**Product**
A NEMA 11 ball screw linear stage: a small motor-driven slide that carries a tool or sample along one straight axis and finds its own home position.

**Who needs it and why**
- A firm that rents out laboratory and inspection rigs.
- Its customers set up the rigs themselves. They run axes into their ends, swap plugs and return units worn.

**Performance**
- Stroke: 50 mm
- Payload: 3 kg, lying flat
- Thrust: 50 N at 40 mm/s, and 140 N at standstill
- Full motor step: 0.015 mm or finer
- Running into either end at full speed must do no damage

**Size and mass**
- At most 160 x 42 x 45 mm, cables excluded
- At most 400 g

**Must fit**
- Below: the firm's mounting plates, with M3 holes in two rows 20 mm apart at 25 mm pitch, screwed from above
- On top: the firm's fixtures, with four M3 screws on 20 x 25 mm
- Drivers in the cabinet: two-phase stepper, 24 V, 1.0 A a phase
- Home input: NPN signal, 5 to 24 V
- Motor and home signal connections that can't be swapped

**Environment**
- Indoors, 10 to 40 °C, light dust, behind the rig's guard

**Repair**
- A technician replaces a worn drive with hand tools and doesn't realign anything.

**Volume and cost**
- 1,000 a year
- Works cost below 140 euros

**Maker**
- A small precision machining shop
- Tooling money covers small parts only, not the main structure
- One fitter assembles with hand tools. There is no time for shimming or matched parts.

## Design

## What the numbers ask for

The payload is a light load. Thrust, end crashes and size decide this stage.

- At 40 mm/s, a 2 mm lead turns at 40 / 2 = 20 rev/s, or 1,200 rpm.
- A push of 140 N on the table top, 8 mm above the screw, tips the carriage with 140 x 8 = 1.1 N m.
- In a crash, the moving mass and the rotor bring about 8 mJ, and the motor may still push.

## Lead and motor

A short NEMA 11 stepper gives 0.05 N m holding torque at 1.0 A. I take 90 % screw efficiency.

| Lead | Full step | Stall thrust | Speed at 40 mm/s | Verdict |
|---|---|---|---|---|
| 1 mm | 0.005 mm | 283 N | 2,400 rpm | at stall it would overload bearings of this size, which stand 215 N |
| **2 mm** | 0.010 mm | 2π x 0.05 x 0.9 / 0.002 = 141 N | 1,200 rpm | chosen |
| 4 mm | 0.020 mm | 71 N | 600 rpm | misses step and thrust |

A push of 50 N needs 50 x 0.002 / (2π x 0.9) = 0.018 N m. I expect about half the holding torque, 0.025 N m, at 1,200 rpm. That has to be measured. The screw is rolled, not ground, because of the cost limit.

## Fitting the drive into 160 mm

A complete motor would need a coupling of about 19 mm and a separate thrust bearing of about 10 mm. That makes the stage roughly 171 mm long. So I buy the motor frameless and make the screw's 5 mm journal its shaft. The stage is then 142 mm long.

The motor's two 5 x 13 x 4 bearings now carry all thrust:

- **Pull:** lock nut, inner rings, spacers and rotor, front bearing, front bell.
- **Push:** screw shoulder, the same stack, rear bearing, threaded preload ring, rear bell, tie screws, front bell and its mounting screws.

Each bearing takes about 108 N in steady running and 215 N at rest, against 50 N and 140 N. The weakest section of the rear bell is its 1 mm tail wall. At 175 N it sees about 175 / (2π x 8) x 4.75 / 2 x 6 = 50 MPa, and somewhat more beside the lead notch.

The rotor runs 0.1 mm from the stator. Both bells therefore centre in the stator's 16 mm bore on spigots with 0.006 to 0.035 mm play. The far end of the screw floats in a 4 x 8 x 3 bearing. Over 109 mm and 30 K, steel and aluminium differ by 109 x 12e-6 x 30 = 0.04 mm, and the shoulder has 0.4 mm.

## One rail between the mounting screws

The mounting screws' counterbores leave 13.6 mm free along the middle of the base. Two rails would have to go outside them. Even 7 mm rails, with blocks 17 mm wide, would make the stage 50 mm wide. One 12 mm profile rail fits. Its short block typically bears about 13 N m in pitch, against 1.1 N m. The rail also keeps the nut from turning.

## A frame without shims

| Frame | Result |
|---|---|
| One piece from solid | about four fifths of a 110 x 28 x 40 mm block becomes chips |
| Casting | tooling for the main structure, and every seat still needs machining |
| **Base and two plates** | flat bar, short cycles; chosen |

Two 2 mm dowels place each plate on the rail's line, one in a hole and one in a slot. The nut's 12 mm body sits in a 12.4 mm seat, so it settles on the screw's line before its flange is tightened. Nobody has to match parts.

Aluminium follows from the mass limit. The six large pieces weigh about 115 g. In steel they would add some 220 g.

## Running into the ends

Metal stops would pass the shock to the bearings. Instead, a rubber ring surrounds the screw at each end: one in the motor mount for the nut's flange, one in the carriage for the end plate. Each gives 0.8 mm before metal meets.

I design for √(140² + 2 x 700 x 8) = 175 N, with a stiff buffer of 700 N/mm. This assumes that the motor falls out of step on impact. If it held full stall thrust throughout, the peak would be 140 + 175 = 315 N, above the bearings' 215 N.

An inward crash closes its loop through nut, screw, motor and mount. An outward one tips the end plate. Its two M2 screws sit 2.6 mm from the tipping edge and the force acts 21 mm up: 175 x 21 / 2.6 / 2 = 710 N each. At 315 N it would be 1,270 N, close to what class 8.8 bears, so I use class 12.9, which yields near 2,200 N.

Buffer to buffer the carriage has 52.9 mm: 1.5 mm before home, 50 mm of stroke and 1.4 mm to spare.

## Home signal and wires

The slotted photo sensor sits on the fixed motor mount and a steel flag rides on the carriage, so no cable flexes. The flag adjusts in a slot. Its hook meets the carriage's end after 1.3 mm, so nobody can set home behind the inner buffer.

Four motor leads join the winding on a ring-shaped board and leave through a nylon grommet, whose lip hooks behind the bell's wall. Strain relief isn't in the model yet: the leads must be bonded or clamped there. The motor plug has four poles and the sensor plug three.

## Pieces and how they are made

| Piece | Material | Process and what it asks |
|---|---|---|
| Base, motor mount, end plate, carriage | aluminium 6061-T6 | milled, black anodised; on all but the carriage, related seats are cut in one set-up |
| Front and rear bell | aluminium 6061-T6 | milled; spigot and bearing seat in one set-up |
| Sensor spacers (2) | aluminium 6061-T6 | turned |
| Preload ring | brass C360 | turned, notches broached |
| Rotor spacers (2) | stainless steel 303 | turned, one face ground parallel |
| Flag | structural steel S355, 1 mm | laser cut, bent, blackened |
| Buffers (2) | rubber NBR, 90 Shore A | cut from sheet |
| Lead grommet | PA6 | moulded; a small tool with one slide |
| Lead board | FR4 | etched, drilled, routed |
| Rear seal, label | PET | die cut |

Bought: ball screw with machined ends, rail and block, frameless motor, bearings, sensor, plugs, dowels, washers, lock nut and screws.

## Assembly and repair

1. Slide the carriage over the ball nut, fit the flange screws snug, and add the outer buffer.
2. Join front bell, bearing, motor mount and inner buffer. Push them over the journal.
3. Add spacers, rotor, wired stator, grommet and rear bell. Fit the rear bearing and lock nut, then turn the preload ring until the end play is gone.
4. Put the end plate with its bearing on the screw's far end.
5. Screw the rail to the base, slide on the block and set the dowels.
6. Lower the whole drive onto dowels and block. Screw it down.
7. Run the carriage 20 mm out and tighten the flange screws with a ball-end driver. Fit flag and sensor, and set home against a gauge.

For repair the technician exchanges the whole stage. The plates are screwed from below, so the stage must leave its rig in any case, and a new drive alone would leave the technician two settings: the nut on the screw's line, and home. The spare is therefore a whole stage, with both set at the works as in step 7. The technician takes off the fixture, pulls the two plugs and undoes the eight mounting screws from above, with the carriage pushed first to one end and then to the other. The new stage may lie 3.2 - 3 = 0.2 mm beside the old one's place, which is the play of those screws.

Each exchange also ties up a base, rail and block. Back at the works, the worn drive lifts off the way it went on and the rail stays put.

## Check against the brief

| Target | Verdict |
|---|---|
| Stroke 50 mm | met: 52.9 mm between buffers |
| Payload 3 kg flat | met: 30 N on the guide; 50 mm off centre it adds 1.5 N m, against 13 N m |
| 50 N at 40 mm/s | to be tested; about 70 N expected |
| 140 N at standstill | to be tested; 141 N calculated, no reserve for friction in seals and bearings. If it falls short, a longer motor must use the 18 mm left |
| Step 0.015 mm | met: 0.010 mm |
| End crash without damage | open: 175 N if the motor loses step, 315 N if it doesn't. Unless a measured crash stays below 215 N, stronger main bearings must go in |
| 160 x 42 x 45 mm | met: 142.1 x 37.2 x 40.1 mm |
| 400 g | about 350 g estimated; to be weighed |
| Plate and fixture holes | met: rows 20 mm apart at 25 mm pitch; M3 threads on 20 x 25 mm |
| Driver, home input, plugs | met: two phases at 1.0 A; NPN, 5 to 24 V; four poles against three |
| Indoor use, 10 to 40 °C, light dust | to be tested; screw and rail run open, greased, and the motor's heat at 40 °C isn't known yet |
| Drive exchange with hand tools | open: a new drive alone leaves two settings. A whole stage as the spare leaves only screws and plugs, but may sit 0.2 mm off; the firm hasn't yet agreed to either |
| 140 euros, 1,000 a year | not costed; rolled screw, bar stock and small tools serve it. Quotes and the fitter's hours are needed before release |

Trade-offs, some still open:

- There is no brake. The screw can be driven backwards, so position is held only while current flows.
- With a buffer missing, a crash may reach 350 N. The end plate bears that (at most 350 x 28.5 / 2.6 / 2 = 1,920 N a screw), but the motor bearings may be dented. This stays open: the firm must be asked whether it can check the buffers between rentals.
- Only 0.5 mm of metal separates each table thread from the nearest counterbore, and 0.15 mm at their chamfered mouths. Repeated tightening has to be tried; if the wall gives, the counterbores must shrink.
- The motor stands 6 mm above the table, so a fixture that lies flat can overhang the carriage's motor end by only 2 mm. Whether the firm's fixtures allow that is still to be asked.

design.py (build123d, millimetres) builds the pieces and their assembly, and ends with product, the parts list, where each made piece names the folder of its shop programs. Its other words: bodies: what moves as one, the first standing still; joins: how the copies of a body hold; joints: a tree, each at 0 in the pose drawn; stops: copies that meet at the end of a range; couples: gears, screws, belts and cables; cables: drawn only; order: each copy with the way it comes from, and how far; show: about six seconds of the product at work; stands: false if it is held, hung or bolted down; mounted: what a wall, door or bench holds; carries: the load of its use; yearly: how many are made in a year; spec: the ratings, loads, sizes and flows of such a product; drives: what moves each axis; tools: tool points with their payload; unit: two parts of one bought reducer or screw; tolerances: datums, sizes and fits that matter, by piece. Part 1 of 2:

FILE: design.py
"""NEMA 11 ball screw linear stage: 50 mm stroke, 2 mm lead, one ball guide, home sensor.

The stage lies along y, with the motor's mounting face at y = 0."""
import math

from build123d import *


# Threads (ISO metric coarse), holes and edges
M2, M2_5, M3 = 2, 2.5, 3
PITCH = {M2: 0.4, M2_5: 0.45, M3: 0.5}
CLEARANCE = {M2: 2.2, M2_5: 2.7, M3: 3.2}  # ISO 273, fine series
COUNTERBORE = {M2: (4.2, 2.2), M3: (6, 3.2)}  # across and deep, for ISO 4762 heads
CAP_HEADS = {M2: (3.8, 1.5), M2_5: (4.5, 2), M3: (5.5, 2.5)}  # ISO 4762: across, key
FLAG_HEAD, SENSOR_HEAD, TIE_HEAD = (4, 1.6), (4.5, 1.7), (4.1, 1.5)  # pan heads: across, high
LOW_HEAD = (2, 2)  # DIN 7984 M3: high, key
TAP_RUNOUT = 1.6  # pitches of drilled hole under a blind thread
EDGE = 0.2
MOUTH = 0.15
LEAD_IN = 0.3
PILOT_PLAY = 0.03
BEARING_GRIP = 0.012
BOND_GAP = 0.02  # a seat for retaining compound

# Base
WIDTH = 28
BASE_L, BASE_T, BASE_CORNER_R = 110, 5, 0.5
AXIS_Z = 26  # motor mount and end plate are each bored to this height within 0.02
RAIL_SEAT_W, RAIL_SEAT_DEPTH = 12.02, 0.5
ROW_GAP = 20  # between the two rows of holes in base, block and table
HOLE_PITCH, HOLE_COUNT = 25, 4
HOLE_YS = [BASE_L / 2 + (i - (HOLE_COUNT - 1) / 2) * HOLE_PITCH for i in range(HOLE_COUNT)]
ROW_XS = (-ROW_GAP / 2, ROW_GAP / 2)
MOUNT_FOOT_Y, END_FOOT_Y = 6.5, BASE_L - 2.8  # screws from below
END_FOOT_GAP = 16.4
END_FOOT_XS = (-END_FOOT_GAP / 2, END_FOOT_GAP / 2)
MOUNT_FOOT_THREAD, END_FOOT_THREAD = 5, 5.9
# Two ISO 2338 dowels each set motor mount and end plate on the rail's line: m6 in H7, the second in a slot
DOWEL_D, DOWEL_L, DOWEL_GAP, MOUNT_DOWEL_Y = 2, 6, 24, 2
DOWEL_SEAT, DOWEL_SOCKET = 3, 3.5  # reamed depth in the base and in the plates
DOWEL_SLOT_L, DOWEL_SLOT_W = 2.4, DOWEL_D + PILOT_PLAY  # H9 wide; takes up the scatter of the dowels' distance
REAM_STOCK, REAM_RUNOUT = 0.2, 0.6  # on the diameter, and under the reamer's tip
DOWEL_XS = (-DOWEL_GAP / 2, DOWEL_GAP / 2)
DOWELS = [(x, y) for y in (MOUNT_DOWEL_Y, END_FOOT_Y) for x in DOWEL_XS]

# Ball guide: MGN12 rail and MGN12C block
RAIL_L, RAIL_W, RAIL_H = 100, 12, 8
RAIL_HOLE_D, RAIL_BORE_D, RAIL_BORE_DEPTH = 3.5, 6, 4.5
RAIL_SCREW_L = 8
RAIL_WASHER = (5.5, 3.2, 0.45)  # outside, bore, thick: locks the screw and keeps its tip inside the base
RAIL_Z = BASE_T - RAIL_SEAT_DEPTH
RAIL_BORE_Z = RAIL_Z + RAIL_H - RAIL_BORE_DEPTH
RACE_R, RACE_X, RACE_H = 1.2, 6.5, 5.8  # the ball tracks, from the middle of the rail's foot
RETAINER_W, RETAINER_DEPTH = 0.6, 1
BLOCK_W, BLOCK_L, BLOCK_H, BLOCK_FOOT = 27, 21.7, 13, 3
BLOCK_HOLE_GAP, BLOCK_THREAD = 15, 3.5
BLOCK_HOLES = [(x, s * BLOCK_HOLE_GAP / 2) for x in ROW_XS for s in (-1, 1)]
BLOCK_DATUM_H, BLOCK_RELIEF = 5.8, 0.4  # a fine groove sets off the ground datum edge
BLOCK_GAP, RACE_PLAY = 0.4, 0.03
CAP_L, CAP_W, CAP_H, CAP_BEVEL = 4.7, 26.4, 12.4, 1.5
WIPER_T, WIPER_STEP = 1, 0.15
RETURN_D, WIPER_SCREW_D, WIPER_SCREW_H = 3, 2.8, 0.8

# Motor face: NEMA 11
MOTOR_HOLE_GAP = 23
PILOT_D, PILOT_H = 22, 1.5
CORNER_R = 2

# Motor mount
MOUNT_T = 9.5
PILOT_DEPTH = PILOT_H + 0.1
HEAD_ROOM_R, HEAD_ROOM_DEPTH = 2.5, 2.5
FLANGE_ROOM_D, FLANGE_ROOM_DEPTH = 24, 4  # takes the nut's flange and screw heads at the inner stop
HOOK_WAY_W, HOOK_WAY_Z = 4.5, 18  # takes the flag's hook

# End plate
END_T = 5
END_HEAD_R = 7.5
SHOULDER_Z, SHOULDER_R = 22.5, 3
NOTCH_W, NOTCH_Z = 12.3, 12.7
DOGBONE_D = 2
CROWN_D, CROWN_Z = 5, 10.7  # a shallow arch in the notch's roof
SPARE_HOLE_Z = 19
END_BEARING = (4, 8, 3)  # MR84: bore, outside, width
END_SEAT_D = END_BEARING[1] + BOND_GAP
END_HOLE_D = 6.8

# Carriage
CARRIAGE_L, CARRIAGE_H = 39, 16.5
CARRIAGE_Y = 37.8
CARRIAGE_Z = RAIL_Z + BLOCK_H
CARRIAGE_GRIP = 5  # under the heads of its screws
TABLE_HOLE_GAP, TABLE_THREAD = 25, 6
TABLE_HOLES = [(x, s * TABLE_HOLE_GAP / 2) for x in ROW_XS for s in (-1, 1)]

# Ball screw 0602 and its flanged nut
SCREW_D, LEAD = 6, 2
GROOVE_R, GROOVE_DEPTH = 0.65, 0.45
THREAD_START_Y = 5
JOURNAL_GAP, JOURNAL_PLAY = 0.4, 0.01  # the far end floats in its bearing
TAIL_D, TAIL_PITCH, TAIL_L, TAIL_RELIEF = 4, 0.5, 2.7, 0.8  # M4 x 0.5, from inside the rear bearing
LOCK_NUT_AF, LOCK_NUT_T = 7, 2  # ISO 4035
SHAFT_PLAY = 0.004  # h5: the motor's inner rings slide on, and the lock nut clamps them
KEY_AF, KEY_DEPTH = 2, 2.5  # a hexagon socket in the far end holds the screw against the lock nut's torque
NUT_D, NUT_L = 12, 17
FLANGE_D, FLANGE_T, FLANGE_FLATS = 23, 3.5, 15
NUT_CIRCLE_D, NUT_HOLE_ANGLE, NUT_HOLE_D = 17, 30, 3.4
NUT_SEAT_DEPTH, NUT_THREAD = 14, 5.2
NUT_FLOAT = 0.4  # the nut's body is a loose pilot: it settles on the screw's line before its flange is tightened
NUT_SEAT_D = NUT_D + NUT_FLOAT
SCREW_WAY_D = 8  # through carriage, buffers and motor mount

# Stroke, and a rubber buffer ring round the screw at each end of it
STROKE = 50
OVERRUN = 1.5  # from the home signal to the inner buffer
BUFFER_D, BUFFER_T, BUFFER_SEAT_D = 12, 4, 12.4  # 90 Shore A
BUFFER_GIVE = 0.8  # before metal meets metal; a crash at full speed takes 0.5
CARRIAGE_BUFFER_DEPTH = BUFFER_T - BUFFER_GIVE
NUT_SCREW_HEAD = M2_5  # an ISO 4762 head is as high as its thread is thick
MOUNT_BUFFER_DEPTH = FLANGE_ROOM_DEPTH + CARRIAGE_BUFFER_DEPTH - NUT_SCREW_HEAD

# Motor
PHASE_AMPS, PHASE_OHMS = 1.0, 2.1
FRONT_BELL_L, STACK_L, REAR_BELL_L = 7.5, 17.5, 7
STACK_W, STACK_R, LAMINATION_T, LAMINATION_CROWN = 28, 2.6, 0.5, 5
BELL_ROOM_D, FRONT_ROOM_DEPTH, REAR_ROOM_DEPTH = 25.5, 3, 6  # for the coil ends and the board
STATOR_BORE, SPIGOT_H = 16, 1.1  # each bell's hub centres on the teeth of the stator's honed H6 bore
SPIGOT_PLAY = 0.006  # g7: keeps the motor's two bearings in line with the end bearing
HUB_D = STATOR_BORE - SPIGOT_PLAY
MOTOR_BEARING = (5, 13, 4)  # 695: bore, outside, width
FRONT_SEAT, FRONT_HOLE_D = 4, 10  # the bearing's shoulder behind the motor face
TIE_ROOM_R, TIE_ROOM_DEPTH, TIE_ROOM_BEVEL, TIE_ROOM_SIDE = 2.5, 2.4, 0.9, 7.5
TIE_L = 26
POLES, POLE_W, SHOE_D, SLOT_D, SLOT_MOUTH = 8, 2.4, 18, 24.6, 1.8
POLE_TEETH, ROTOR_TEETH, TOOTH_GAP, TOOTH_H = 5, 50, 0.55, 0.4  # 1.8 degrees a step
ROTOR_D, ROTOR_L, SLEEVE_D = 15.8, 14.5, 8
MAGNET_D, MAGNET_T = 14.5, 1.5
CUP_L = (ROTOR_L - MAGNET_T) / 2
LINER_T, COLLAR_D, COLLAR_T, FRONT_COLLAR_H = 0.3, 18.6, 0.9, 1.9
COIL_BUILD, COIL_FROM, COIL_TO = 1.5, 9.35, 11.6
SPACER_D, SPACER_BORE, SPACER_T = 7, 5.1, 1
RING_D, RING_PITCH, RING_T, RING_BORE = 14, 0.5, 3.3, 9.5  # M14 x 0.5, clear of the lock nut
RING_SLOT_L, RING_SLOT_W = 11.6, 2  # two notches for a pin spanner
RING_RELIEF_D, RING_RELIEF = 11, 0.4
RING_THREAD = 3.4  # in the rear bell: the ring's place, its adjustment and the tap's lead
RING_NOSE_D, RING_NOSE_L = 12.8, 1.2  # reaches past the thread's run-out to the bearing
RING_CORE_D, RING_CORE_DEPTH = RING_D - RING_PITCH, RING_THREAD + TAP_RUNOUT * RING_PITCH
SEAT_CONE = 30  # degrees a side: leads the rear bearing from the thread's core into its seat
SEAT_CONE_L = (RING_CORE_D - MOTOR_BEARING[1]) / 2 / math.tan(math.radians(SEAT_CONE))
SEAL_D, LABEL_L, LABEL_W, LABEL_Y, FILM_T = 21, 21, 11.5, -21.3, 0.1

# Leads, grommet and board
LEAD_D, LEAD_HOLE_D, LEAD_PITCH, LEAD_HOLES = 1.1, 1.2, 2.2, 6
LEAD_LEVEL = 3.3  # behind the stack
GROMMET_FACE = (15, 6.4, 1.2)  # high, wide, thick
GROMMET_BODY = (15.4, 5.6, 1.3)
GROMMET_RECESS = (12.8, 3.2, 1.1)
GROMMET_NOTCH, GROMMET_LIP, GROMMET_LIP_T, GROMMET_PLAY = 13.7, 14.8, 0.75, 0.15
GROMMET_ROOM, GROMMET_ROOM_R = 16.4, 1.1
DRAFT = 1
BOARD_D, BOARD_BORE, BOARD_T, BOARD_FLAT = 24.6, 16.8, 0.8, 11.5
# The insulated leads run under the board, 0.95 clear of the coils. All eight joints are soldered and clipped on its
# open tail side, 1.3 from the bell
BOARD_LEVEL, JOINT_H = LEAD_LEVEL + LEAD_HOLE_D / 2, 0.5
PAD_R, PAD_HOLE_D, PIN_D = 9.9, 0.8, 0.6
LEAD_OUTLETS = {"B+": 0, "A+": 2, "B-": 4, "A-": 5}  # the grommet's holes, from the top
PIN_ANGLES = {"B+": 45, "A+": 90, "B-": 315, "A-": 270}
PLUG_L, PLUG_H, PLUG_PITCH, PLUG_SIDE, PLUG_KEY = 6.9, 4.5, 2, 1.9, 0.8  # JST PH
TERMINALS = ["A+", "A-", "B+", "B-"]  # pins 1 to 4 of the motor's plug and of the lead board
MOTOR_POLES, SENSOR_POLES = len(TERMINALS), 3  # so that the two plugs aren't swapped
MOTOR_PLUG, SENSOR_PLUG = Location((-35, 8, 0), 120), Location((-38, -3, 0), 165)
GREEN, RED = "#2fa866 plastic", "#dc3c64 plastic"
LEAD_ROUTES = {
    "B+": (GREEN, [(-20.9, -27.5, 31), (-24.8, -24.8, 28), (-27.3, -21, 24), (-28.4, -11.5, 17), (-31.5, 0.5, 8)]),
    "A+": (RED, [(-19.5, -27.3, 27), (-24.8, -25, 26.5), (-29.4, -22, 25), (-29.9, -12.7, 19), (-31, 0, 10)]),
    "B-": (GREEN, [(-19.4, -27.4, 23), (-23.6, -24.5, 23), (-27.2, -21.1, 22), (-30.4, -13.3, 17.5), (-32, -2, 9)]),
    "A-": (RED, [(-19, -27.6, 20.8), (-24.5, -25.6, 21), (-28.1, -22.2, 20), (-31.8, -14.7, 16.5), (-32, -3.5, 8)]),
}
SENSOR_ROUTE = [(-19, -6, 15), (-22, -12.5, 13), (-27, -13.5, 11), (-32, -9, 7)]

# Home sensor and flag
SENSOR_L, SENSOR_H, SENSOR_T = 16.5, 13.4, 6
SENSOR_SLOT_W, SENSOR_SLOT_DEPTH = 5, 6.2
SENSOR_HOLE_GAP, SENSOR_HOLE_D, SENSOR_TAIL = 8, 2.9, 2.8
SENSOR_Y, SENSOR_Z = 3.3, 15.5
SENSOR_SCREW_L, SENSOR_THREAD = 12, 5.2
GLAND_D, GLAND_L, SENSOR_CABLE_D = 4, 1.2, 2.8
SENSOR_WALL, POTTING_DEPTH = 0.5, 0.15  # the case stands round its potted cable end as a rim
WINDOW_W, WINDOW_DEPTH, LAMP_X, LAMP_H = 0.9, 0.3, -1.7, 3.2
BEAM_INSET, BEAM_H = 2.5, 1.8
STANDOFF_D, STANDOFF_T = 6, 1.5
SENSOR_X = -WIDTH / 2 - STANDOFF_T
SENSOR_HOLE_ZS = [SENSOR_Z + s * SENSOR_HOLE_GAP / 2 for s in (-1, 1)]
FLAG_T, FLAG_R, FLAG_BEND_R = 1, 1.2, 1
FLAG_Y, FLAG_Z = -BLOCK_HOLE_GAP / 2, 20  # its two screws straddle one of the carriage's
FLAG_SCREW_GAP, FLAG_THREAD = 6, 3.7
FLAG_HOLE_YS = [FLAG_Y + s * FLAG_SCREW_GAP / 2 for s in (-1, 1)]
FLAG_FRONT, FLAG_BACK, FLAG_TOP, FLAG_BOTTOM = -6.4, 9.4, 3, -5  # from between its screws
FLAG_SLOT_L, FLAG_SLOT_W = 12.6, 2.2
ARM_BOTTOM, ARM_H = -2.6, 2  # behind the sensor
VANE_W, VANE_REACH = 3.5, 5.6  # keeps the beam dark from home to the inner stop
ARM_END, HOOK_REACH = 12.3, 3.5  # a hook round the carriage's end: home can't be set beyond the inner buffer

# Places along y
END_Y = BASE_L - END_T
NUT_Y = CARRIAGE_Y - CARRIAGE_L / 2
STACK_Y = -FRONT_BELL_L
REAR_BELL_Y = STACK_Y - STACK_L
TAIL_Y = REAR_BELL_Y - REAR_BELL_L
ROTOR_Y = -FRONT_SEAT - MOTOR_BEARING[2] - SPACER_T
REAR_BEARING_Y = ROTOR_Y - ROTOR_L - SPACER_T
RING_Y = REAR_BEARING_Y - MOTOR_BEARING[2]
JOURNAL_END_Y = RING_Y + TAIL_RELIEF
LEAD_Y = REAR_BELL_Y - LEAD_LEVEL
INNER_BUFFER_Y = MOUNT_T - MOUNT_BUFFER_DEPTH
OUTER_BUFFER_Y = CARRIAGE_Y + CARRIAGE_L / 2 - CARRIAGE_BUFFER_DEPTH
BEAM_Y = SENSOR_Y + SENSOR_L - SENSOR_TAIL - BEAM_INSET

# Travel: 52.9 from buffer to buffer, which is 1.5 of overrun, the stroke, and 1.4 to spare
TRAVEL_IN = round(INNER_BUFFER_Y + BUFFER_T - (NUT_Y - FLANGE_T), 1)
TRAVEL_OUT = round(END_Y - (OUTER_BUFFER_Y + BUFFER_T), 1)
HOME = TRAVEL_IN + OVERRUN
VANE_EDGE = CARRIAGE_Y + FLAG_Y + HOME - BEAM_Y  # from between the flag's screws: it cuts the beam at home

# Hole patterns about the screw's axis
MOTOR_HOLES = [(sx * MOTOR_HOLE_GAP / 2, sy * MOTOR_HOLE_GAP / 2) for sx, sy in ((1, 1), (-1, 1), (-1, -1), (1, -1))]
NUT_HOLES = [(NUT_CIRCLE_D / 2 * math.cos(math.radians(a)), NUT_CIRCLE_D / 2 * math.sin(math.radians(a)))
             for a in (NUT_HOLE_ANGLE, 180 - NUT_HOLE_ANGLE, 180 + NUT_HOLE_ANGLE, -NUT_HOLE_ANGLE)]
LEAD_HEIGHTS = {lead: ((LEAD_HOLES - 1) / 2 - k) * LEAD_PITCH for lead, k in LEAD_OUTLETS.items()}
LEAD_PADS = {lead: (-math.sqrt(PAD_R**2 - h**2), h) for lead, h in LEAD_HEIGHTS.items()}
PIN_PADS = {lead: (PAD_R * math.cos(math.radians(a)), PAD_R * math.sin(math.radians(a))) for lead, a in PIN_ANGLES.items()}

STANDING = (Align.CENTER, Align.CENTER, Align.MIN)
HANGING = (Align.CENTER, Align.CENTER, Align.MAX)


# ---------------------------------------------------------------- shared features

def drilled_depth(d, thread):
    return thread + TAP_RUNOUT * PITCH[d]


def chamfered_hole(d, depth=None, lead_in=LEAD_IN):
    Hole(d / 2, depth)
    Cone(d / 2, d / 2 + lead_in, lead_in, align=HANGING, mode=Mode.SUBTRACT)


def tapped_hole(d, thread=None):
    """A thread with a chamfered mouth: through, or blind with the tap drill's hole under it."""
    chamfered_hole(d, thread, MOUTH)
    if thread:
        Hole((d - PITCH[d]) / 2, drilled_depth(d, thread))


def cap_screw_hole(d, depth=None):
    chamfered_hole(COUNTERBORE[d][0], depth or COUNTERBORE[d][1], EDGE)
    Hole(CLEARANCE[d] / 2)


def dowel_hole(depth):
    """Reamed, with the drill's hole under it."""
    chamfered_hole(DOWEL_D, depth)
    Hole((DOWEL_D - REAM_STOCK) / 2, depth + REAM_RUNOUT)


def dowel_slot():
    """Milled out of a drilled hole, along the row of dowels, with a chamfered mouth."""
    with BuildPart() as slot:
        with BuildSketch():
            SlotOverall(DOWEL_SLOT_L, DOWEL_SLOT_W)
        extrude(amount=-DOWEL_SOCKET)
        with BuildSketch(underside()):
            SlotOverall(DOWEL_SLOT_L + 2 * LEAD_IN, DOWEL_SLOT_W + 2 * LEAD_IN)
        extrude(amount=LEAD_IN, taper=45)
        Cylinder((DOWEL_D - REAM_STOCK) / 2, DOWEL_SOCKET + REAM_RUNOUT, align=HANGING)
    return slot.part


def dowel_sockets():
    """In a plate's foot: the hole places it, and the slot squares it."""
    slot = dowel_slot()
    with Locations((DOWEL_XS[0], 0)):
        dowel_hole(DOWEL_SOCKET)
    with Locations((DOWEL_XS[1], 0)):
        add(slot, mode=Mode.SUBTRACT)


def rims(builder):
    """The outer edges of the lowest and the highest face."""
    faces = builder.faces().sort_by(Axis.Z)
    return faces[0].outer_wire().edges() + faces[-1].outer_wire().edges()


def underside(z=0):
    return Plane((0, 0, z), x_dir=(-1, 0, 0), z_dir=(0, 0, -1))


def sensor_side(x, y, z):
    """A plane that looks toward -x, its own x toward the motor."""
    return Plane((x, y, z), x_dir=(0, -1, 0), z_dir=(-1, 0, 0))


# ---------------------------------------------------------------- frame and carriage

def make_base():
    with BuildPart() as base:
        with BuildSketch():
            RectangleRounded(WIDTH, BASE_L, BASE_CORNER_R, align=(Align.CENTER, Align.MIN))
        extrude(amount=BASE_T)
        chamfer(rims(base), EDGE)
        with Locations((0, BASE_L / 2, RAIL_Z)):
            Box(RAIL_SEAT_W, BASE_L, RAIL_SEAT_DEPTH, align=STANDING, mode=Mode.SUBTRACT)
        with Locations(*[(0, y, RAIL_Z) for y in HOLE_YS]):
            tapped_hole(M3)
        with Locations(*[(x, y, BASE_T) for x in ROW_XS for y in HOLE_YS]):
            cap_screw_hole(M3)
        # Screws and dowels of the motor mount and the end plate
        for d, xs, y in ((M3, ROW_XS, MOUNT_FOOT_Y), (M2, END_FOOT_XS, END_FOOT_Y)):
            with Locations(underside()), Locations(*[(x, y) for x in xs]):
                cap_screw_hole(d)
        with Locations((0, 0, BASE_T)), Locations(*DOWELS):
            dowel_hole(DOWEL_SEAT)
    return base.part


def mount_outline():
    with BuildSketch() as outline:
        with Locations((0, WIDTH / 2)):
            Rectangle(WIDTH, WIDTH / 2 + AXIS_Z - BASE_T, align=(Align.CENTER, Align.MAX))
        fillet(outline.vertices().group_by(Axis.Y)[-1], CORNER_R)
    return outline.sketch


def mount_head_rooms():
    """Room for the motor screws' heads: the upper two open to side and top, the lower two to the side."""
    with BuildSketch() as rooms:
        for x, y in MOTOR_HOLES:
            rise = HEAD_ROOM_R if y > 0 else 0
            with Locations((x + math.copysign(HEAD_ROOM_R, x), y + rise)):
                Rectangle(4 * HEAD_ROOM_R, 2 * (HEAD_ROOM_R + rise))
        fillet(rooms.vertices(), HEAD_ROOM_R - LEAD_IN)
    return rooms.sketch


def make_motor_mount():
    """Origin on the screw's axis, in the face toward the carriage."""
    foot = BASE_T - AXIS_Z
    with BuildPart() as mount:
        extrude(mount_outline(), MOUNT_T)
        chamfer(rims(mount), EDGE)
        extrude(mount_head_rooms(), HEAD_ROOM_DEPTH, mode=Mode.SUBTRACT)
        with Locations(underside()):
            chamfered_hole(FLANGE_ROOM_D, FLANGE_ROOM_DEPTH)
        with Locations(underside(FLANGE_ROOM_DEPTH)):
            chamfered_hole(BUFFER_SEAT_D, MOUNT_BUFFER_DEPTH - FLANGE_ROOM_DEPTH)
        with Locations((0, HOOK_WAY_Z - AXIS_Z)):
            Box(WIDTH, HOOK_WAY_W, HEAD_ROOM_DEPTH, align=(Align.MAX, Align.CENTER, Align.MIN), mode=Mode.SUBTRACT)
        # NEMA 11 face: pilot 22, four holes on 23 square
        with Locations((0, 0, MOUNT_T)):
            chamfered_hole(PILOT_D, PILOT_DEPTH)
            Hole(SCREW_WAY_D / 2)
            with Locations(*MOTOR_HOLES):
                Hole(CLEARANCE[M2_5] / 2)
        with Locations(*[Plane((x, foot, MOUNT_T - MOUNT_FOOT_Y), z_dir=(0, -1, 0)) for x in ROW_XS]):
            tapped_hole(M3, MOUNT_FOOT_THREAD)
        with Locations(Plane.XZ.offset(-foot)), Locations((0, MOUNT_T - MOUNT_DOWEL_Y)):
            dowel_sockets()
        with Locations(*[Plane((-WIDTH / 2, z - AXIS_Z, MOUNT_T - SENSOR_Y), z_dir=(-1, 0, 0)) for z in SENSOR_HOLE_ZS]):
            tapped_hole(M2_5, SENSOR_THREAD)
    return mount.part


def end_plate_outline():
    shoulder = SHOULDER_Z - AXIS_Z
    with BuildSketch() as outline:
        with BuildLine():
            Polyline((-END_HEAD_R, 0), (-END_HEAD_R, shoulder), (-WIDTH / 2, shoulder), (-WIDTH / 2, BASE_T - AXIS_Z),
                     (WIDTH / 2, BASE_T - AXIS_Z), (WIDTH / 2, shoulder), (END_HEAD_R, shoulder), (END_HEAD_R, 0))
            CenterArc((0, 0), END_HEAD_R, 0, 180)
        make_face()
        fillet(outline.vertices().group_by(Axis.Y)[1], SHOULDER_R)
    return outline.sketch


def make_end_plate():
    """Origin on the screw's axis, in the outer face."""
    roof = NOTCH_Z - AXIS_Z
    with BuildPart() as plate:
        extrude(end_plate_outline(), END_T)
        chamfer(rims(plate), EDGE)
        # The notch clears the rail
        with BuildSketch():
            with Locations((0, roof)):
                Rectangle(NOTCH_W, NOTCH_Z, align=(Align.CENTER, Align.MAX))
                with GridLocations(NOTCH_W, 0, 2, 1):
                    Circle(DOGBONE_D / 2)
            with Locations((0, CROWN_Z - AXIS_Z)):
                Circle(CROWN_D / 2)
        extrude(amount=END_T, mode=Mode.SUBTRACT)
        with Locations((0, 0, END_T)):
            chamfered_hole(END_SEAT_D, END_BEARING[2])
            Hole(END_HOLE_D / 2)
        with Locations((0, SPARE_HOLE_Z - AXIS_Z, END_T)):
            tapped_hole(M3)
        with Locations(Plane.XZ.offset(AXIS_Z - BASE_T)), Locations((0, BASE_L - END_FOOT_Y)):
            with GridLocations(END_FOOT_GAP, 0, 2, 1):
                tapped_hole(M2, END_FOOT_THREAD)
            dowel_sockets()
    return plate.part


def carriage_outline():
    with BuildSketch() as outline:
        Rectangle(WIDTH, CARRIAGE_L)
        chamfer(outline.vertices(), LEAD_IN)
    return outline.sketch


def make_carriage():
    """Origin in the middle of the face that lies on the guide block."""
    with BuildPart() as carriage:
        extrude(carriage_outline(), CARRIAGE_H)
        chamfer(rims(carriage), EDGE)
        with Locations((0, 0, CARRIAGE_H)):
            # MGN12C block: four M3 on 20 x 15
            with Locations(*BLOCK_HOLES):
                cap_screw_hole(M3, CARRIAGE_H - CARRIAGE_GRIP)
            with Locations(*TABLE_HOLES):
                tapped_hole(M3, TABLE_THREAD)
        # Seat and threads of the ball nut
        with Locations(Plane.XZ.offset(CARRIAGE_L / 2)), Locations((0, AXIS_Z - CARRIAGE_Z)):
            chamfered_hole(NUT_SEAT_D, NUT_SEAT_DEPTH)
            Hole(SCREW_WAY_D / 2)
            with Locations(*NUT_HOLES):
                tapped_hole(M2_5, NUT_THREAD)
        with Locations(Plane((0, CARRIAGE_L / 2, AXIS_Z - CARRIAGE_Z), z_dir=(0, 1, 0))):
            chamfered_hole(BUFFER_SEAT_D, CARRIAGE_BUFFER_DEPTH)
        with Locations(sensor_side(-WIDTH / 2, FLAG_Y, FLAG_Z - CARRIAGE_Z)), GridLocations(FLAG_SCREW_GAP, 0, 2, 1):
            tapped_hole(M2, FLAG_THREAD)
    return carriage.part


def make_buffer():
    return plain_ring(BUFFER_D, SCREW_WAY_D, BUFFER_T)


# ---------------------------------------------------------------- motor housing

def bell_outline():
    with BuildSketch() as outline:
        RectangleRounded(WIDTH, WIDTH, CORNER_R)
    return outline.sketch


def make_front_bell():
    """Origin in the mounting face. The inside is"""
    hub_top = FRONT_BELL_L + SPIGOT_H
    with BuildPart() as bell:
        extrude(bell_outline(), FRONT_BELL_L)
        chamfer(rims(bell), EDGE)
        with Locations((0, 0, FRONT_BELL_L)):
            Hole(BELL_ROOM_D / 2, FRONT_ROOM_DEPTH)
        Cylinder(HUB_D / 2, hub_top, align=STANDING)
        Cylinder((PILOT_D - PILOT_PLAY) / 2, PILOT_H, align=HANGING)
        chamfer(rims(bell), LEAD_IN)
        with Locations((0, 0, hub_top)):
            chamfered_hole(MOTOR_BEARING[1] - BEARING_GRIP, hub_top - FRONT_SEAT)
            Hole(FRONT_HOLE_D / 2)
        # NEMA 11 threads: mounting screws enter at the front, tie screws at the back
        with Locations((0, 0, FRONT_BELL_L)), Locations(*MOTOR_HOLES):
            tapped_hole(M2_5)
    return bell.part


def rear_bell_room():
    """The room for coil ends and board, squared off behind the grommet."""
    with BuildSketch() as room:
        Circle(BELL_ROOM_D / 2)
        RectangleRounded(BELL_ROOM_D / 2, GROMMET_ROOM, GROMMET_ROOM_R, align=(Align.MAX, Align.CENTER))
    return room.sketch


def tie_head_room():
    """The scallop round one tie screw's head, open toward the corner."""
    with BuildSketch() as room:
        with Locations(MOTOR_HOLES[0]), Locations((-TIE_ROOM_R, -TIE_ROOM_R)):
            Rectangle(TIE_ROOM_SIDE, TIE_ROOM_SIDE, align=Align.MIN)
        fillet(room.vertices().sort_by_distance((0, 0))[0], TIE_ROOM_R)
    return room.sketch


def make_rear_bell():
    """Origin in the face that lies on the stator. The inside is"""
    room = tie_head_room()
    with BuildPart() as scallop:
        extrude(room, -TIE_ROOM_DEPTH)
        with BuildSketch(Plane.XY.offset(-TIE_ROOM_BEVEL)):
            add(room)
        extrude(amount=TIE_ROOM_BEVEL, taper=-45)
    with BuildPart() as bell:
        extrude(bell_outline(), REAR_BELL_L)
        chamfer(rims(bell), EDGE)
        extrude(rear_bell_room(), REAR_ROOM_DEPTH, mode=Mode.SUBTRACT)
        Box(WIDTH, GROMMET_NOTCH, REAR_ROOM_DEPTH, align=(Align.MAX, Align.CENTER, Align.MIN), mode=Mode.SUBTRACT)
        with Locations((0, 0, REAR_BELL_L)):
            Cylinder(HUB_D / 2, REAR_BELL_L + SPIGOT_H, align=HANGING)
        chamfer(bell.edges().group_by(Axis.Z)[0], LEAD_IN)
        # The bearing enters from the tail: through the ring's thread and a cone into its H7 seat
        with Locations((0, 0, REAR_BELL_L)):
            chamfered_hole(RING_D, RING_THREAD, MOUTH)
            Hole(RING_CORE_D / 2, RING_CORE_DEPTH)
            with Locations((0, 0, -RING_CORE_DEPTH)):
                Cone(MOTOR_BEARING[1] / 2, RING_CORE_D / 2, SEAT_CONE_L, align=HANGING, mode=Mode.SUBTRACT)
            Hole(MOTOR_BEARING[1] / 2)
            with Locations(*MOTOR_HOLES):
                Hole(CLEARANCE[M2_5] / 2)
            with PolarLocations(0, len(MOTOR_HOLES)):
                add(scallop.part, mode=Mode.SUBTRACT)
    return bell.part


def make_preload_ring():
    """Takes the end play out of the motor's bearings. Its nose, on top, bears on the outer ring only"""
    with BuildPart() as ring:
        Cylinder(RING_D / 2, RING_T - RING_NOSE_L, align=STANDING)
        chamfer(rims(ring), LEAD_IN)
        Cylinder(RING_NOSE_D / 2, RING_T, align=STANDING)
        with Locations((0, 0, RING_T)):
            Hole(RING_RELIEF_D / 2, RING_RELIEF)
        with BuildSketch():
            Circle(RING_BORE / 2)
            Rectangle(RING_SLOT_L, RING_SLOT_W)
        extrude(amount=RING_T, mode=Mode.SUBTRACT)
    return ring.part


def plain_ring(d, bore, thickness):
    with BuildPart() as ring:
        Cylinder(d / 2, thickness, align=STANDING)
        Hole(bore / 2)
    return ring.part


def make_rotor_spacer():
    return plain_ring(SPACER_D, SPACER_BORE, SPACER_T)


def grommet_hollows():
    """The recess and the six lead holes. The two spare ones are blind, to keep dust out."""
    high, wide, deep = GROMMET_RECESS
    face = Plane.YZ.offset(-GROMMET_BODY[2] - GROMMET_FACE[2])
    with BuildPart() as hollows:
        with BuildSketch(face):
            RectangleRounded(high, wide, LEAD_HOLE_D / 2)
        extrude(amount=deep, taper=3 * DRAFT)
        fillet(hollows.edges().group_by(Axis.X)[-1], EDGE)
        with BuildSketch(face), GridLocations(LEAD_PITCH, 0, LEAD_HOLES, 1):
            Circle(LEAD_HOLE_D / 2)
        extrude(amount=GROMMET_BODY[2] + GROMMET_FACE[2])
        with BuildSketch(face), Locations(*[(up, 0) for up in LEAD_HEIGHTS.values()]):
            Circle(LEAD_HOLE_D / 2)
        extrude(amount=GROMMET_FACE[1])
    return hollows.part


def grommet_blank():
    """Origin on the bell's side, in the middle of the row of leads. All sides have draft from z = 0."""
    face_h, face_w, face_t = GROMMET_FACE
    body_h, body_w, body_t = GROMMET_BODY
    wall = (WIDTH - BELL_ROOM_D) / 2 + GROMMET_PLAY
    with BuildPart() as blank:
        with BuildSketch(), Locations((-body_t, 0)):
            RectangleRounded(face_t, face_h, LEAD_IN, align=(Align.MAX, Align.CENTER))
        extrude(amount=face_w / 2, both=True, taper=DRAFT)
        with BuildSketch(), Locations((-GROMMET_PLAY, 0)):
            Rectangle(body_t, body_h, align=(Align.MAX, Align.CENTER))
        extrude(amount=body_w / 2, both=True, taper=DRAFT)
        # The neck fills the bell's notch, and the lip hooks behind its wall
        with BuildSketch(mode=Mode.PRIVATE) as anchor, Locations((wall, 0)):
            Rectangle(wall + body_t / 2, GROMMET_NOTCH - 2 * GROMMET_PLAY, align=(Align.MAX, Align.CENTER))
            Rectangle(GROMMET_LIP_T, GROMMET_LIP, align=(Align.MIN, Align.CENTER))
        extrude(anchor.sketch, REAR_ROOM_DEPTH - LEAD_LEVEL - GROMMET_PLAY, taper=DRAFT)
        extrude(anchor.sketch, GROMMET_PLAY - LEAD_LEVEL, taper=DRAFT)
    return blank.part


def make_lead_grommet():
    with BuildPart() as grommet:
        add(grommet_blank())
        add(grommet_hollows(), mode=Mode.SUBTRACT)
    return grommet.part


def make_lead_board():
    """Joins the four leads to the winding's pins"""
    with BuildPart() as board:
        with BuildSketch():
            Circle(BOARD_D / 2)
            Circle(BOARD_BORE / 2, mode=Mode.SUBTRACT)
            with Locations((-BOARD_FLAT, 0)):
                Rectangle(BOARD_D, BOARD_D, align=(Align.MAX, Align.CENTER), mode=Mode.SUBTRACT)
            with Locations(*LEAD_PADS.values(), *PIN_PADS.values()):
                Circle(PAD_HOLE_D / 2, mode=Mode.SUBTRACT)
        extrude(amount=BOARD_T)
    return board.part


def make_rear_seal():
    with BuildPart() as seal:
        Cylinder(SEAL_D / 2, FILM_T, align=STANDING)
    return seal.part


def make_label():
    with BuildPart() as label:
        with BuildSketch():
            Ellipse(LABEL_L / 2, LABEL_W / 2)
        extrude(amount=FILM_T)
    return label.part


# ---------------------------------------------------------------- home flag and sensor spacer

def flag_outline(vane=0, hook=0):
    """The flat face of the flag; with lengths for vane and hook, its blank."""
    with BuildSketch() as outline:
        with Locations((FLAG_FRONT, FLAG_BOTTOM)):
            RectangleRounded(FLAG_BACK - FLAG_FRONT, FLAG_TOP - FLAG_BOTTOM, FLAG_R, align=Align.MIN)
        # The vane takes the lower corner, with a relief beside its bend
        with Locations((VANE_EDGE - VANE_W - FLAG_T, ARM_BOTTOM)):
            Rectangle(FLAG_BACK, ARM_BOTTOM - FLAG_BOTTOM, align=(Align.MIN, Align.MAX), mode=Mode.SUBTRACT)
            Circle(FLAG_T / 2, align=(Align.MIN, Align.CENTER), mode=Mode.SUBTRACT)
        with Locations((VANE_EDGE - VANE_W, ARM_BOTTOM)):
            Rectangle(ARM_END + hook - VANE_EDGE + VANE_W, ARM_H, align=Align.MIN)
            if vane:
                Rectangle(VANE_W, vane, align=(Align.MIN, Align.MAX))
        with Locations(((FLAG_FRONT + FLAG_BACK) / 2, 0)):
            SlotOverall(FLAG_SLOT_L, FLAG_SLOT_W, mode=Mode.SUBTRACT)
    return outline.sketch


def flag_leg(reach):
    """The section of a bend and its leg: it leaves the origin toward -x, and rises to reach."""
    outer = FLAG_BEND_R + FLAG_T
    with BuildSketch() as leg:
        with Locations((0, outer)):
            Circle(outer)
            Circle(FLAG_BEND_R, mode=Mode.SUBTRACT)
            Rectangle(outer, outer, align=Align.MAX, mode=Mode.INTERSECT)
        with Locations((-outer, outer)):
            Rectangle(FLAG_T, reach - outer, align=Align.MIN)
    return leg.sketch


def make_flag():
    """Origin on the carriage's side, between the two screws. The vane is bent out into the sensor's slot, the hook inward."""
    vane, hook = flag_leg(VANE_REACH), flag_leg(HOOK_REACH)
    with BuildPart() as flag:
        extrude(flag_outline(), FLAG_T)
        with BuildSketch(Plane((VANE_EDGE, ARM_BOTTOM, 0), x_dir=(0, 1, 0), z_dir=(1, 0, 0))):
            add(vane)
        extrude(amount=-VANE_W)
        with BuildSketch(Plane((ARM_END, ARM_BOTTOM, FLAG_T), x_dir=(-1, 0, 0), z_dir=(0, -1, 0))):
            add(hook)
        extrude(amount=-ARM_H)
    return flag.part


def make_sensor_spacer():
    """Lets the flag pass behind the sensor."""
    return plain_ring(STANDOFF_D, CLEARANCE[M2_5], STANDOFF_T)


# ---------------------------------------------------------------- bought: guide and ball screw

def make_rail():
    """Origin at the base's motor end, level with the rail's foot."""
    with BuildPart() as rail:
        with BuildSketch(Plane.XZ.offset(-BASE_L)) as section:
            Rectangle(RAIL_W, RAIL_H, align=(Align.CENTER, Align.MIN))
            chamfer(section.vertices(), LEAD_IN)
            with Locations((-RACE_X, RACE_H), (RACE_X, RACE_H)):
                Circle(RACE_R, mode=Mode.SUBTRACT)
            with Locations((-RAIL_W / 2, RACE_H), (RAIL_W / 2, RACE_H)):
                Rectangle(2 * RETAINER_DEPTH, RETAINER_W, mode=Mode.SUBTRACT)
        extrude(amount=RAIL_L)
        with Locations(*[(0, y, RAIL_H) for y in HOLE_YS]):
            chamfered_hole(RAIL_BORE_D, RAIL_BORE_DEPTH)
            Hole(RAIL_HOLE_D / 2)
    return rail.part


def make_guide_block():
    with BuildPart() as block:
        with BuildSketch(Plane.XZ):
            with Locations((0, BLOCK_H)):
                Rectangle(BLOCK_W, BLOCK_H - BLOCK_FOOT, align=(Align.CENTER, Align.MAX))
            with Locations((0, BLOCK_H - BLOCK_DATUM_H)), GridLocations(BLOCK_W, 0, 2, 1):
                Rectangle(2 * BLOCK_RELIEF, BLOCK_RELIEF, align=(Align.CENTER, Align.MAX), mode=Mode.SUBTRACT)
            Rectangle(RAIL_W + 2 * BLOCK_GAP, 2 * (RAIL_H + BLOCK_GAP), mode=Mode.SUBTRACT)
            with Locations((-RACE_X, RACE_H), (RACE_X, RACE_H)):
                Circle(RACE_R - RACE_PLAY)
            with Locations(*[(x, RACE_H) for x in ROW_XS]):
                Circle(RETURN_D / 2, mode=Mode.SUBTRACT)
        extrude(amount=BLOCK_L / 2, both=True)
        with Locations((0, 0, BLOCK_H)), Locations(*BLOCK_HOLES):
            Hole(M3 / 2, BLOCK_THREAD)
    return block.part


def make_guide_caps():
    """The block's two end caps and the balls' return tubes."""
    with BuildSketch() as cap:
        with Locations((0, CAP_H)):
            Rectangle(CAP_W, CAP_H - BLOCK_FOOT, align=(Align.CENTER, Align.MAX))
        chamfer(cap.vertices().group_by(Axis.Y)[-1], CAP_BEVEL)
        Rectangle(RAIL_W + BLOCK_GAP, 2 * RAIL_H + BLOCK_GAP, mode=Mode.SUBTRACT)
    with BuildPart() as caps:
        with BuildSketch(Plane.XZ), Locations(*[(x, RACE_H) for x in ROW_XS]):
            Circle(RETURN_D / 2)
        extrude(amount=BLOCK_L / 2)
        with BuildSketch(Plane.XZ.offset(BLOCK_L / 2)):
            add(cap.sketch)
        extrude(amount=CAP_L)
        with BuildSketch(Plane.XZ.offset(BLOCK_L / 2 + CAP_L)):
            add(cap.sketch)
            Rectangle(CAP_W - 2 * WIPER_STEP, 2 * (CAP_H - WIPER_STEP), mode=Mode.INTERSECT)
        extrude(amount=WIPER_T)
        with BuildSketch(Plane.XZ.offset(BLOCK_L / 2 + CAP_L + WIPER_T)), Locations(*[(x, RACE_H) for x in ROW_XS]):
            Circle(WIPER_SCREW_D / 2)
        extrude(amount=WIPER_SCREW_H)
        mirror(about=Plane.XZ)
    return caps.part


def make_ball_screw():
    """Origin in the motor's mounting face, z toward the end plate. The long journal is the motor's shaft."""
    thread_end = END_Y - JOURNAL_GAP
    track_r = SCREW_D / 2 - GROOVE_DEPTH + GROOVE_R
    with BuildPart() as turn:
        with BuildLine():
            Helix(LEAD, LEAD, track_r)
        with BuildSketch(Plane.XZ), Locations((track_r, 0)):
            Circle(GROOVE_R)
        sweep(is_frenet=True)
    with BuildPart() as screw:
        with Locations((0, 0, JOURNAL_END_Y)):
            Cylinder((MOTOR_BEARING[0] - SHAFT_PLAY) / 2, -FRONT_SEAT - JOURNAL_END_Y, align=STANDING)
            chamfer(screw.edges().group_by(Axis.Z)[0], LEAD_IN)
            Cylinder(TAIL_D / 2, TAIL_RELIEF + TAIL_L, align=HANGING)
        with Locations((0, 0, -FRONT_SEAT)):
            Cylinder(SCREW_D / 2, thread_end + FRONT_SEAT, align=STANDING, rotation=(0, 0, 90))
        with Locations((0, 0, thread_end)):
            Cylinder((END_BEARING[0] - JOURNAL_PLAY) / 2, END_BEARING[2] + 2 * JOURNAL_GAP, align=STANDING)
        chamfer(rims(screw), LEAD_IN)
        with BuildSketch(screw.faces().sort_by(Axis.Z)[-1]):
            RegularPolygon(KEY_AF / 2, 6, major_radius=False)
        extrude(amount=-KEY_DEPTH, mode=Mode.SUBTRACT)
        for k in range(math.ceil((thread_end + GROOVE_R - THREAD_START_Y) / LEAD)):
            with Locations((0, 0, THREAD_START_Y + k * LEAD)):
                add(turn.part, clean=False, mode=Mode.SUBTRACT)
    return screw.part


def make_ball_nut():
    """Origin in the flange's seating face."""
    with BuildPart() as nut:
        with BuildSketch():
            Circle(FLANGE_D / 2)
            Rectangle(FLANGE_D, FLANGE_FLATS, mode=Mode.INTERSECT)
        extrude(amount=FLANGE_T)
        Cylinder((NUT_D - PILOT_PLAY) / 2, NUT_L - FLANGE_T, align=HANGING)
        chamfer(rims(nut), LEAD_IN)
        Hole(SCREW_D / 2 + RACE_PLAY)
        with Locations(*NUT_HOLES):
            Hole(NUT_HOLE_D / 2)
    return nut.part


def make_inner_ring(bore, outside, width):
    section = (outside - bore) / 2
    with BuildPart() as ring:
        Cylinder(bore / 2 + section / 3, width, align=STANDING)
        Hole(bore / 2)
        with Locations((0, 0, width / 2)):
            Torus((bore + section) / 2, section / 4 + RACE_PLAY, mode=Mode.SUBTRACT)
    return ring.part


def make_outer_ring(bore, outside, width):
    section = (outside - bore) / 2
    with BuildPart() as ring:
        Cylinder(outside / 2, width, align=STANDING)
        chamfer(rims(ring), MOUTH)
        with Locations((0, 0, width), underside()):
            Hole(outside / 2 - section / 4, MOUTH)
        Hole(bore / 2 + section / 3 + RACE_PLAY)
        with Locations((0, 0, width / 2)):
            Torus((bore + section) / 2, section / 4)
    return ring.part


# ---------------------------------------------------------------- bought: stator and rotor

def make_stator():
    """The stack of laminations."""
    # Each lamination's sheared edge is a shallow crown
    with BuildPart() as lamination:
        with BuildSketch():
            RectangleRounded(STACK_W, STACK_W, STACK_R)
        extrude(amount=LAMINATION_T / 2, both=True, taper=LAMINATION_CROWN)
    with BuildPart() as stator:
        with Locations(*[(0, 0, (k + 0.5) * LAMINATION_T) for k in range(round(STACK_L / LAMINATION_T))]):
            add(lamination.part)
        with BuildSketch():
            Circle(SLOT_D / 2)
            Circle(SHOE_D / 2, mode=Mode.SUBTRACT)
            with PolarLocations(SLOT_D / 2, POLES):
                Rectangle(SLOT_D / 2, POLE_W, mode=Mode.SUBTRACT)
            Circle(STATOR_BORE / 2)
            with PolarLocations(SHOE_D / 2, POLES, 180 / POLES):
                Rectangle(POLE_W, SLOT_MOUTH)
            span = (POLE_TEETH - 2) * 360 / ROTOR_TEETH
            with PolarLocations(0, POLES), PolarLocations(STATOR_BORE / 2, POLE_TEETH - 1, -span / 2, span, endpoint=True):
                Rectangle(2 * TOOTH_H, TOOTH_GAP)
            with Locations(*MOTOR_HOLES):
                Circle(CLEARANCE[M2_5] / 2)
        extrude(amount=STACK_L, mode=Mode.SUBTRACT)
    return stator.part


def make_coil_former():
    """Lines the poles; its rear collar carries the board"""
    with BuildPart() as former:
        with Locations((0, 0, STACK_L / 2)), PolarLocations(SHOE_D / 2, POLES):
            along = (Align.MIN, Align.CENTER, Align.CENTER)
            Box(COIL_TO + LINER_T - SHOE_D / 2, POLE_W + 2 * LINER_T, STACK_L + 2 * LINER_T, align=along)
            Box(SLOT_D / 4, POLE_W, STACK_L, align=along, mode=Mode.SUBTRACT)
        for z, high in ((0, -FRONT_COLLAR_H), (STACK_L, BOARD_LEVEL)):
            with BuildSketch(Plane.XY.offset(z)):
                Circle(COLLAR_D / 2)
                Circle(COLLAR_D / 2 - COLLAR_T, mode=Mode.SUBTRACT)
            extrude(amount=high)
    return former.part


def make_winding():
    """Eight coils in two phases, their crossover wires and four terminal pins"""
    wide, long = POLE_W + 2 * LINER_T, STACK_L + 2 * LINER_T
    overhang = LINER_T + COIL_BUILD
    with BuildPart() as coil:
        with BuildSketch(Plane.YZ.offset(COIL_FROM)), Locations((0, STACK_L / 2)):
            RectangleRounded(wide + 2 * COIL_BUILD, long + 2 * COIL_BUILD, COIL_BUILD)
            Rectangle(wide, long, mode=Mode.SUBTRACT)
        extrude(amount=COIL_TO - COIL_FROM)
    with BuildPart() as winding:
        with PolarLocations(0, POLES):
            add(coil.part)
        with BuildSketch(Plane.XY.offset(-overhang)):
            Circle(PAD_R + PIN_D)
            Circle(PAD_R, mode=Mode.SUBTRACT)
        extrude(amount=-PIN_D)
        with Locations((0, 0, STACK_L + overhang)), Locations(*PIN_PADS.values()):
            Cylinder(PIN_D / 2, BOARD_LEVEL + BOARD_T + JOINT_H - overhang, align=STANDING)
    return winding.part


def make_rotor_cup():
    """A toothed stack of laminations. Two sit on the sleeve, half a tooth apart, with only the magnet between them"""
    with BuildPart() as cup:
        with BuildSketch():
            Circle(ROTOR_D / 2)
            Circle(SLEEVE_D / 2, mode=Mode.SUBTRACT)
            with PolarLocations(ROTOR_D / 2, ROTOR_TEETH):
                Rectangle(2 * TOOTH_H, TOOTH_GAP, mode=Mode.SUBTRACT)
        extrude(amount=CUP_L)
    return cup.part


def make_rotor_sleeve():
    """Non-magnetic: its wall is 15 air gaps thick, so under a tenth of the flux strays through the steel journal.

    It is bonded on the journal and clamped by the lock nut
    """
    with BuildPart() as sleeve:
        Cylinder(SLEEVE_D / 2, ROTOR_L, align=STANDING)
        with Locations(underside()):
            chamfered_hole(MOTOR_BEARING[0] + BOND_GAP)
    return sleeve.part


def make_rotor_magnet():
    return plain_ring(MAGNET_D, SLEEVE_D, MAGNET_T)


# ---------------------------------------------------------------- bought: sensor, plugs, screws

def make_sensor():
    """Origin in its back, between the two holes."""
    tip = SENSOR_TAIL - SENSOR_L
    with BuildPart() as sensor:
        with Locations((tip, 0, 0)):
            Box(SENSOR_L, SENSOR_H, SENSOR_T, align=(Align.MIN, Align.CENTER, Align.MIN))
            chamfer(sensor.edges(), EDGE)
            Box(2 * SENSOR_SLOT_DEPTH, SENSOR_SLOT_W, SENSOR_T, align=STANDING, mode=Mode.SUBTRACT)
        with Locations((tip + BEAM_INSET, 0, SENSOR_T / 2)):
            Box(WINDOW_W, SENSOR_SLOT_W + 2 * WINDOW_DEPTH, BEAM_H, mode=Mode.SUBTRACT)
        with Locations((LAMP_X, 0, SENSOR_T)):
            Box(WINDOW_W, LAMP_H, 2 * WINDOW_DEPTH, mode=Mode.SUBTRACT)
        with Locations((SENSOR_TAIL, 0, SENSOR_T / 2)):
            Box(2 * POTTING_DEPTH, SENSOR_H - 2 * SENSOR_WALL, SENSOR_T - 2 * SENSOR_WALL, mode=Mode.SUBTRACT)
        with BuildSketch(Plane.YZ.offset(SENSOR_TAIL - POTTING_DEPTH)), Locations((0, SENSOR_T / 2)):
            Circle(GLAND_D / 2)
        extrude(amount=POTTING_DEPTH + GLAND_L)
        with GridLocations(0, SENSOR_HOLE_GAP, 1, 2):
            Hole(SENSOR_HOLE_D / 2)
    return sensor.part


def make_plug(poles):
    """With a rib as key. Origin under the face where the wires enter"""
    wide = (poles - 1) * PLUG_PITCH + 2 * PLUG_SIDE
    with BuildPart() as plug:
        lying = (Align.MIN, Align.CENTER, Align.MIN)
        Box(PLUG_L, wide, PLUG_H - PLUG_KEY, align=lying)
        Box(PLUG_L, PLUG_PITCH, PLUG_H, align=lying)
        Box(PLUG_KEY, wide, PLUG_H, align=lying)
        with Locations((PLUG_L, 0, PLUG_H / 2)), GridLocations(0, PLUG_PITCH, 1, poles):
            Box(PLUG_L, PLUG_KEY, PLUG_KEY, mode=Mode.SUBTRACT)
    return plug.part


def make_lock_nut():
    """Clamps inner rings, spacers and rotor against the screw's shoulder"""
    with BuildPart() as nut:
        Cylinder(LOCK_NUT_AF / 2 + 2 * LEAD_IN, LOCK_NUT_T, align=STANDING)
        chamfer(rims(nut), 2 * LEAD_IN + MOUTH)
        with BuildSketch():
            RegularPolygon(LOCK_NUT_AF / 2, 6, major_radius=False)
        extrude(amount=LOCK_NUT_T, mode=Mode.INTERSECT)
        Hole(TAIL_D / 2)
    return nut.part


def make_rail_washer():
    return plain_ring(*RAIL_WASHER)


def make_dowel():
    with BuildPart() as dowel:
        Cylinder(DOWEL_D / 2, DOWEL_L, align=STANDING)
        chamfer(rims(dowel), EDGE)
    return dowel.part

def make_cap_screw(d, length, high=None, key=None):
    """ISO 4762, or with a lower head DIN 7984."""
    head, high, key = CAP_HEADS[d][0], high or d, key or CAP_HEADS[d][1]
    with BuildPart() as screw:
        Cylinder(head / 2, high, align=STANDING)
        Cylinder(d / 2, length, align=HANGING)
        chamfer(rims(screw), d / 10)
        with BuildSketch(Plane.XY.offset(high)):
            RegularPolygon(key / 2, 6, major_radius=False)
        extrude(amount=-0.6 * high, mode=Mode.SUBTRACT)
    return screw.part


def make_pan_screw(d, length, head, high):
    """Pan head with a cross recess."""
    with BuildPart() as screw:
        Cylinder(head / 2, high, align=STANDING)
        fillet(screw.edges().group_by(Axis.Z)[-1], 0.6 * high)
        Cylinder(d / 2, length, align=HANGING)
        chamfer(screw.edges().group_by(Axis.Z)[0], d / 10)
        with BuildSketch(Plane.XZ, Plane.YZ):
            Polygon((-d / 5, high / 4), (d / 5, high / 4), (0.6 * d, high), (-0.6 * d, high), align=None)
        extrude(amount=d / 8, both=True, mode=Mode.SUBTRACT)
    return screw.part


# ---------------------------------------------------------------- places and cables

def rearward(y, x=0, up=0, turned=0):
    """On the screw's axis, or beside it, with z toward the motor's tail."""
    return Location((x, y, AXIS_Z + up), (90, 0, turned))


def forward(y, x=0, up=0):
    return Location((x, y, AXIS_Z + up), (-90, 0, 0))


def from_below(d, x, y):
    return Location((x, y, COUNTERBORE[d][1]), (180, 0, 0))


def cable(d, finish, points, first, last):
    """A cable on the frame through the points, which leaves along first and arrives along last."""
    points = [Vector(p) for p in points]
    ways = [Vector(first), *((b - a).normalized() + (c - b).normalized() for a, b, c in zip(points, points[1:], points[2:])), Vector(last)]
    return {"d": d, "finish": finish, "through": [["frame", list(p), list(w.normalized())] for p, w in zip(points, ways)]}


def motor_lead(lead, pole):
    """From its pad on the board through the grommet to its pole of the plug."""
    finish, route = LEAD_ROUTES[lead]
    x, up = LEAD_PADS[lead]
    inside = [(at, LEAD_Y, AXIS_Z + up) for at in (x, -WIDTH / 2, -WIDTH / 2 - GROMMET_BODY[2] - GROMMET_FACE[2] / 2)]
    end = MOTOR_PLUG * Pos(0, (pole - 1.5) * PLUG_PITCH, PLUG_H / 2)
    return cable(LEAD_D, finish, [*inside, *route, end.position], (-1, 0, 0), MOTOR_PLUG.x_axis.direction)


if __name__ == "__main__":
    motor_inner, motor_outer = make_inner_ring(*MOTOR_BEARING), make_outer_ring(*MOTOR_BEARING)
    rail_washer, rotor_spacer, sensor_spacer = make_rail_washer(), make_rotor_spacer(), make_sensor_spacer()
    buffer, dowel, rotor_cup = make_buffer(), make_dowel(), make_rotor_cup()
    cap_m3x8, cap_m3x6, cap_m2x8 = make_cap_screw(M3, 8), make_cap_screw(M3, 6), make_cap_screw(M2, 8)
    cap_m25x8, cap_m25x10 = make_cap_screw(M2_5, 8), make_cap_screw(M2_5, 10)
    rail_screw, flag_screw = make_cap_screw(M3, RAIL_SCREW_L, *LOW_HEAD), make_pan_screw(M2, 4, *FLAG_HEAD)
    tie_screw, sensor_screw = make_pan_screw(M2_5, TIE_L, *TIE_HEAD), make_pan_screw(M2_5, SENSOR_SCREW_L, *SENSOR_HEAD)

    assembly = Compound(children=[
        Location() * make_base(),  # Base-1
        *[Location((x, y, BASE_T - DOWEL_SEAT)) * dowel for x, y in DOWELS],  # Dowel
        rearward(MOUNT_T) * make_motor_mount(),  # Motor mount-1
        *[from_below(M3, x, MOUNT_FOOT_Y) * cap_m3x6 for x in ROW_XS],  # Mount screw
        rearward(BASE_L) * make_end_plate(),  # End plate-1
        *[from_below(M2, x, END_FOOT_Y) * cap_m2x8 for x in END_FOOT_XS],  # End plate screw
        forward(END_Y) * make_outer_ring(*END_BEARING),  # End bearing outer ring-1
        forward(END_Y) * make_inner_ring(*END_BEARING),  # End bearing inner ring-1

        Location((0, 0, RAIL_Z)) * make_rail(),  # Rail-1
        *[Location((0, y, RAIL_BORE_Z)) * rail_washer for y in HOLE_YS],  # Rail washer
        *[Location((0, y, RAIL_BORE_Z + RAIL_WASHER[2])) * rail_screw for y in HOLE_YS],  # Rail screw
        Location((0, CARRIAGE_Y, RAIL_Z)) * make_guide_block(),  # Guide block-1
        Location((0, CARRIAGE_Y, RAIL_Z)) * make_guide_caps(),  # Guide caps-1
        Location((0, CARRIAGE_Y, CARRIAGE_Z)) * make_carriage(),  # Carriage-1
        *[Location((x, CARRIAGE_Y + y, CARRIAGE_Z + CARRIAGE_GRIP)) * cap_m3x8 for x, y in BLOCK_HOLES],  # Carriage screw
        forward(0) * make_ball_screw(),  # Ball screw-1
        rearward(NUT_Y) * make_ball_nut(),  # Ball nut-1
        *[rearward(NUT_Y - FLANGE_T, *at) * cap_m25x8 for at in NUT_HOLES],  # Flange screw
        *[forward(y) * buffer for y in (INNER_BUFFER_Y, OUTER_BUFFER_Y)],  # Buffer

        rearward(0) * make_front_bell(),  # Front bell-1
        *[forward(MOUNT_T - HEAD_ROOM_DEPTH, *at) * cap_m25x10 for at in MOTOR_HOLES],  # Bell screw
        *[rearward(y) * motor_outer for y in (-FRONT_SEAT, REAR_BEARING_Y)],  # Main bearing outer ring
        *[rearward(y) * motor_inner for y in (-FRONT_SEAT, REAR_BEARING_Y)],  # Main bearing inner ring
        *[rearward(y + SPACER_T) * rotor_spacer for y in (ROTOR_Y, REAR_BEARING_Y)],  # Rotor spacer
        rearward(ROTOR_Y) * make_rotor_sleeve(),  # Rotor sleeve-1
        *[rearward(ROTOR_Y - k * (CUP_L + MAGNET_T), turned=k * 180 / ROTOR_TEETH) * rotor_cup for k in range(2)],  # Rotor cup
        rearward(ROTOR_Y - CUP_L) * make_rotor_magnet(),  # Rotor magnet-1
        rearward(RING_Y) * make_lock_nut(),  # Lock nut-1
        rearward(STACK_Y) * make_stator(),  # Stator-1
        rearward(STACK_Y) * make_coil_former(),  # Coil former-1
        rearward(STACK_Y) * make_winding(),  # Winding-1
        rearward(REAR_BELL_Y - BOARD_LEVEL) * make_lead_board(),  # Lead board-1
        rearward(LEAD_Y, -WIDTH / 2) * make_lead_grommet(),  # Lead grommet-1
        rearward(REAR_BELL_Y) * make_rear_bell(),  # Rear bell-1
        *[rearward(TAIL_Y + TIE_ROOM_DEPTH, *at) * tie_screw for at in MOTOR_HOLES],  # Tie screw
        forward(RING_Y - RING_T) * make_preload_ring(),  # Preload ring-1
        rearward(TAIL_Y) * make_rear_seal(),  # Rear seal-1
        Location((0, LABEL_Y, AXIS_Z + WIDTH / 2)) * make_label(),  # Label-1

        Location(sensor_side(-WIDTH / 2, CARRIAGE_Y + FLAG_Y, FLAG_Z)) * make_flag(),  # Flag-1
        *[Location(sensor_side(-WIDTH / 2 - FLAG_T, CARRIAGE_Y + y, FLAG_Z)) * flag_screw for y in FLAG_HOLE_YS],  # Flag screw
        *[Location(sensor_side(-WIDTH / 2, SENSOR_Y, z)) * sensor_spacer for z in SENSOR_HOLE_ZS],  # Sensor spacer
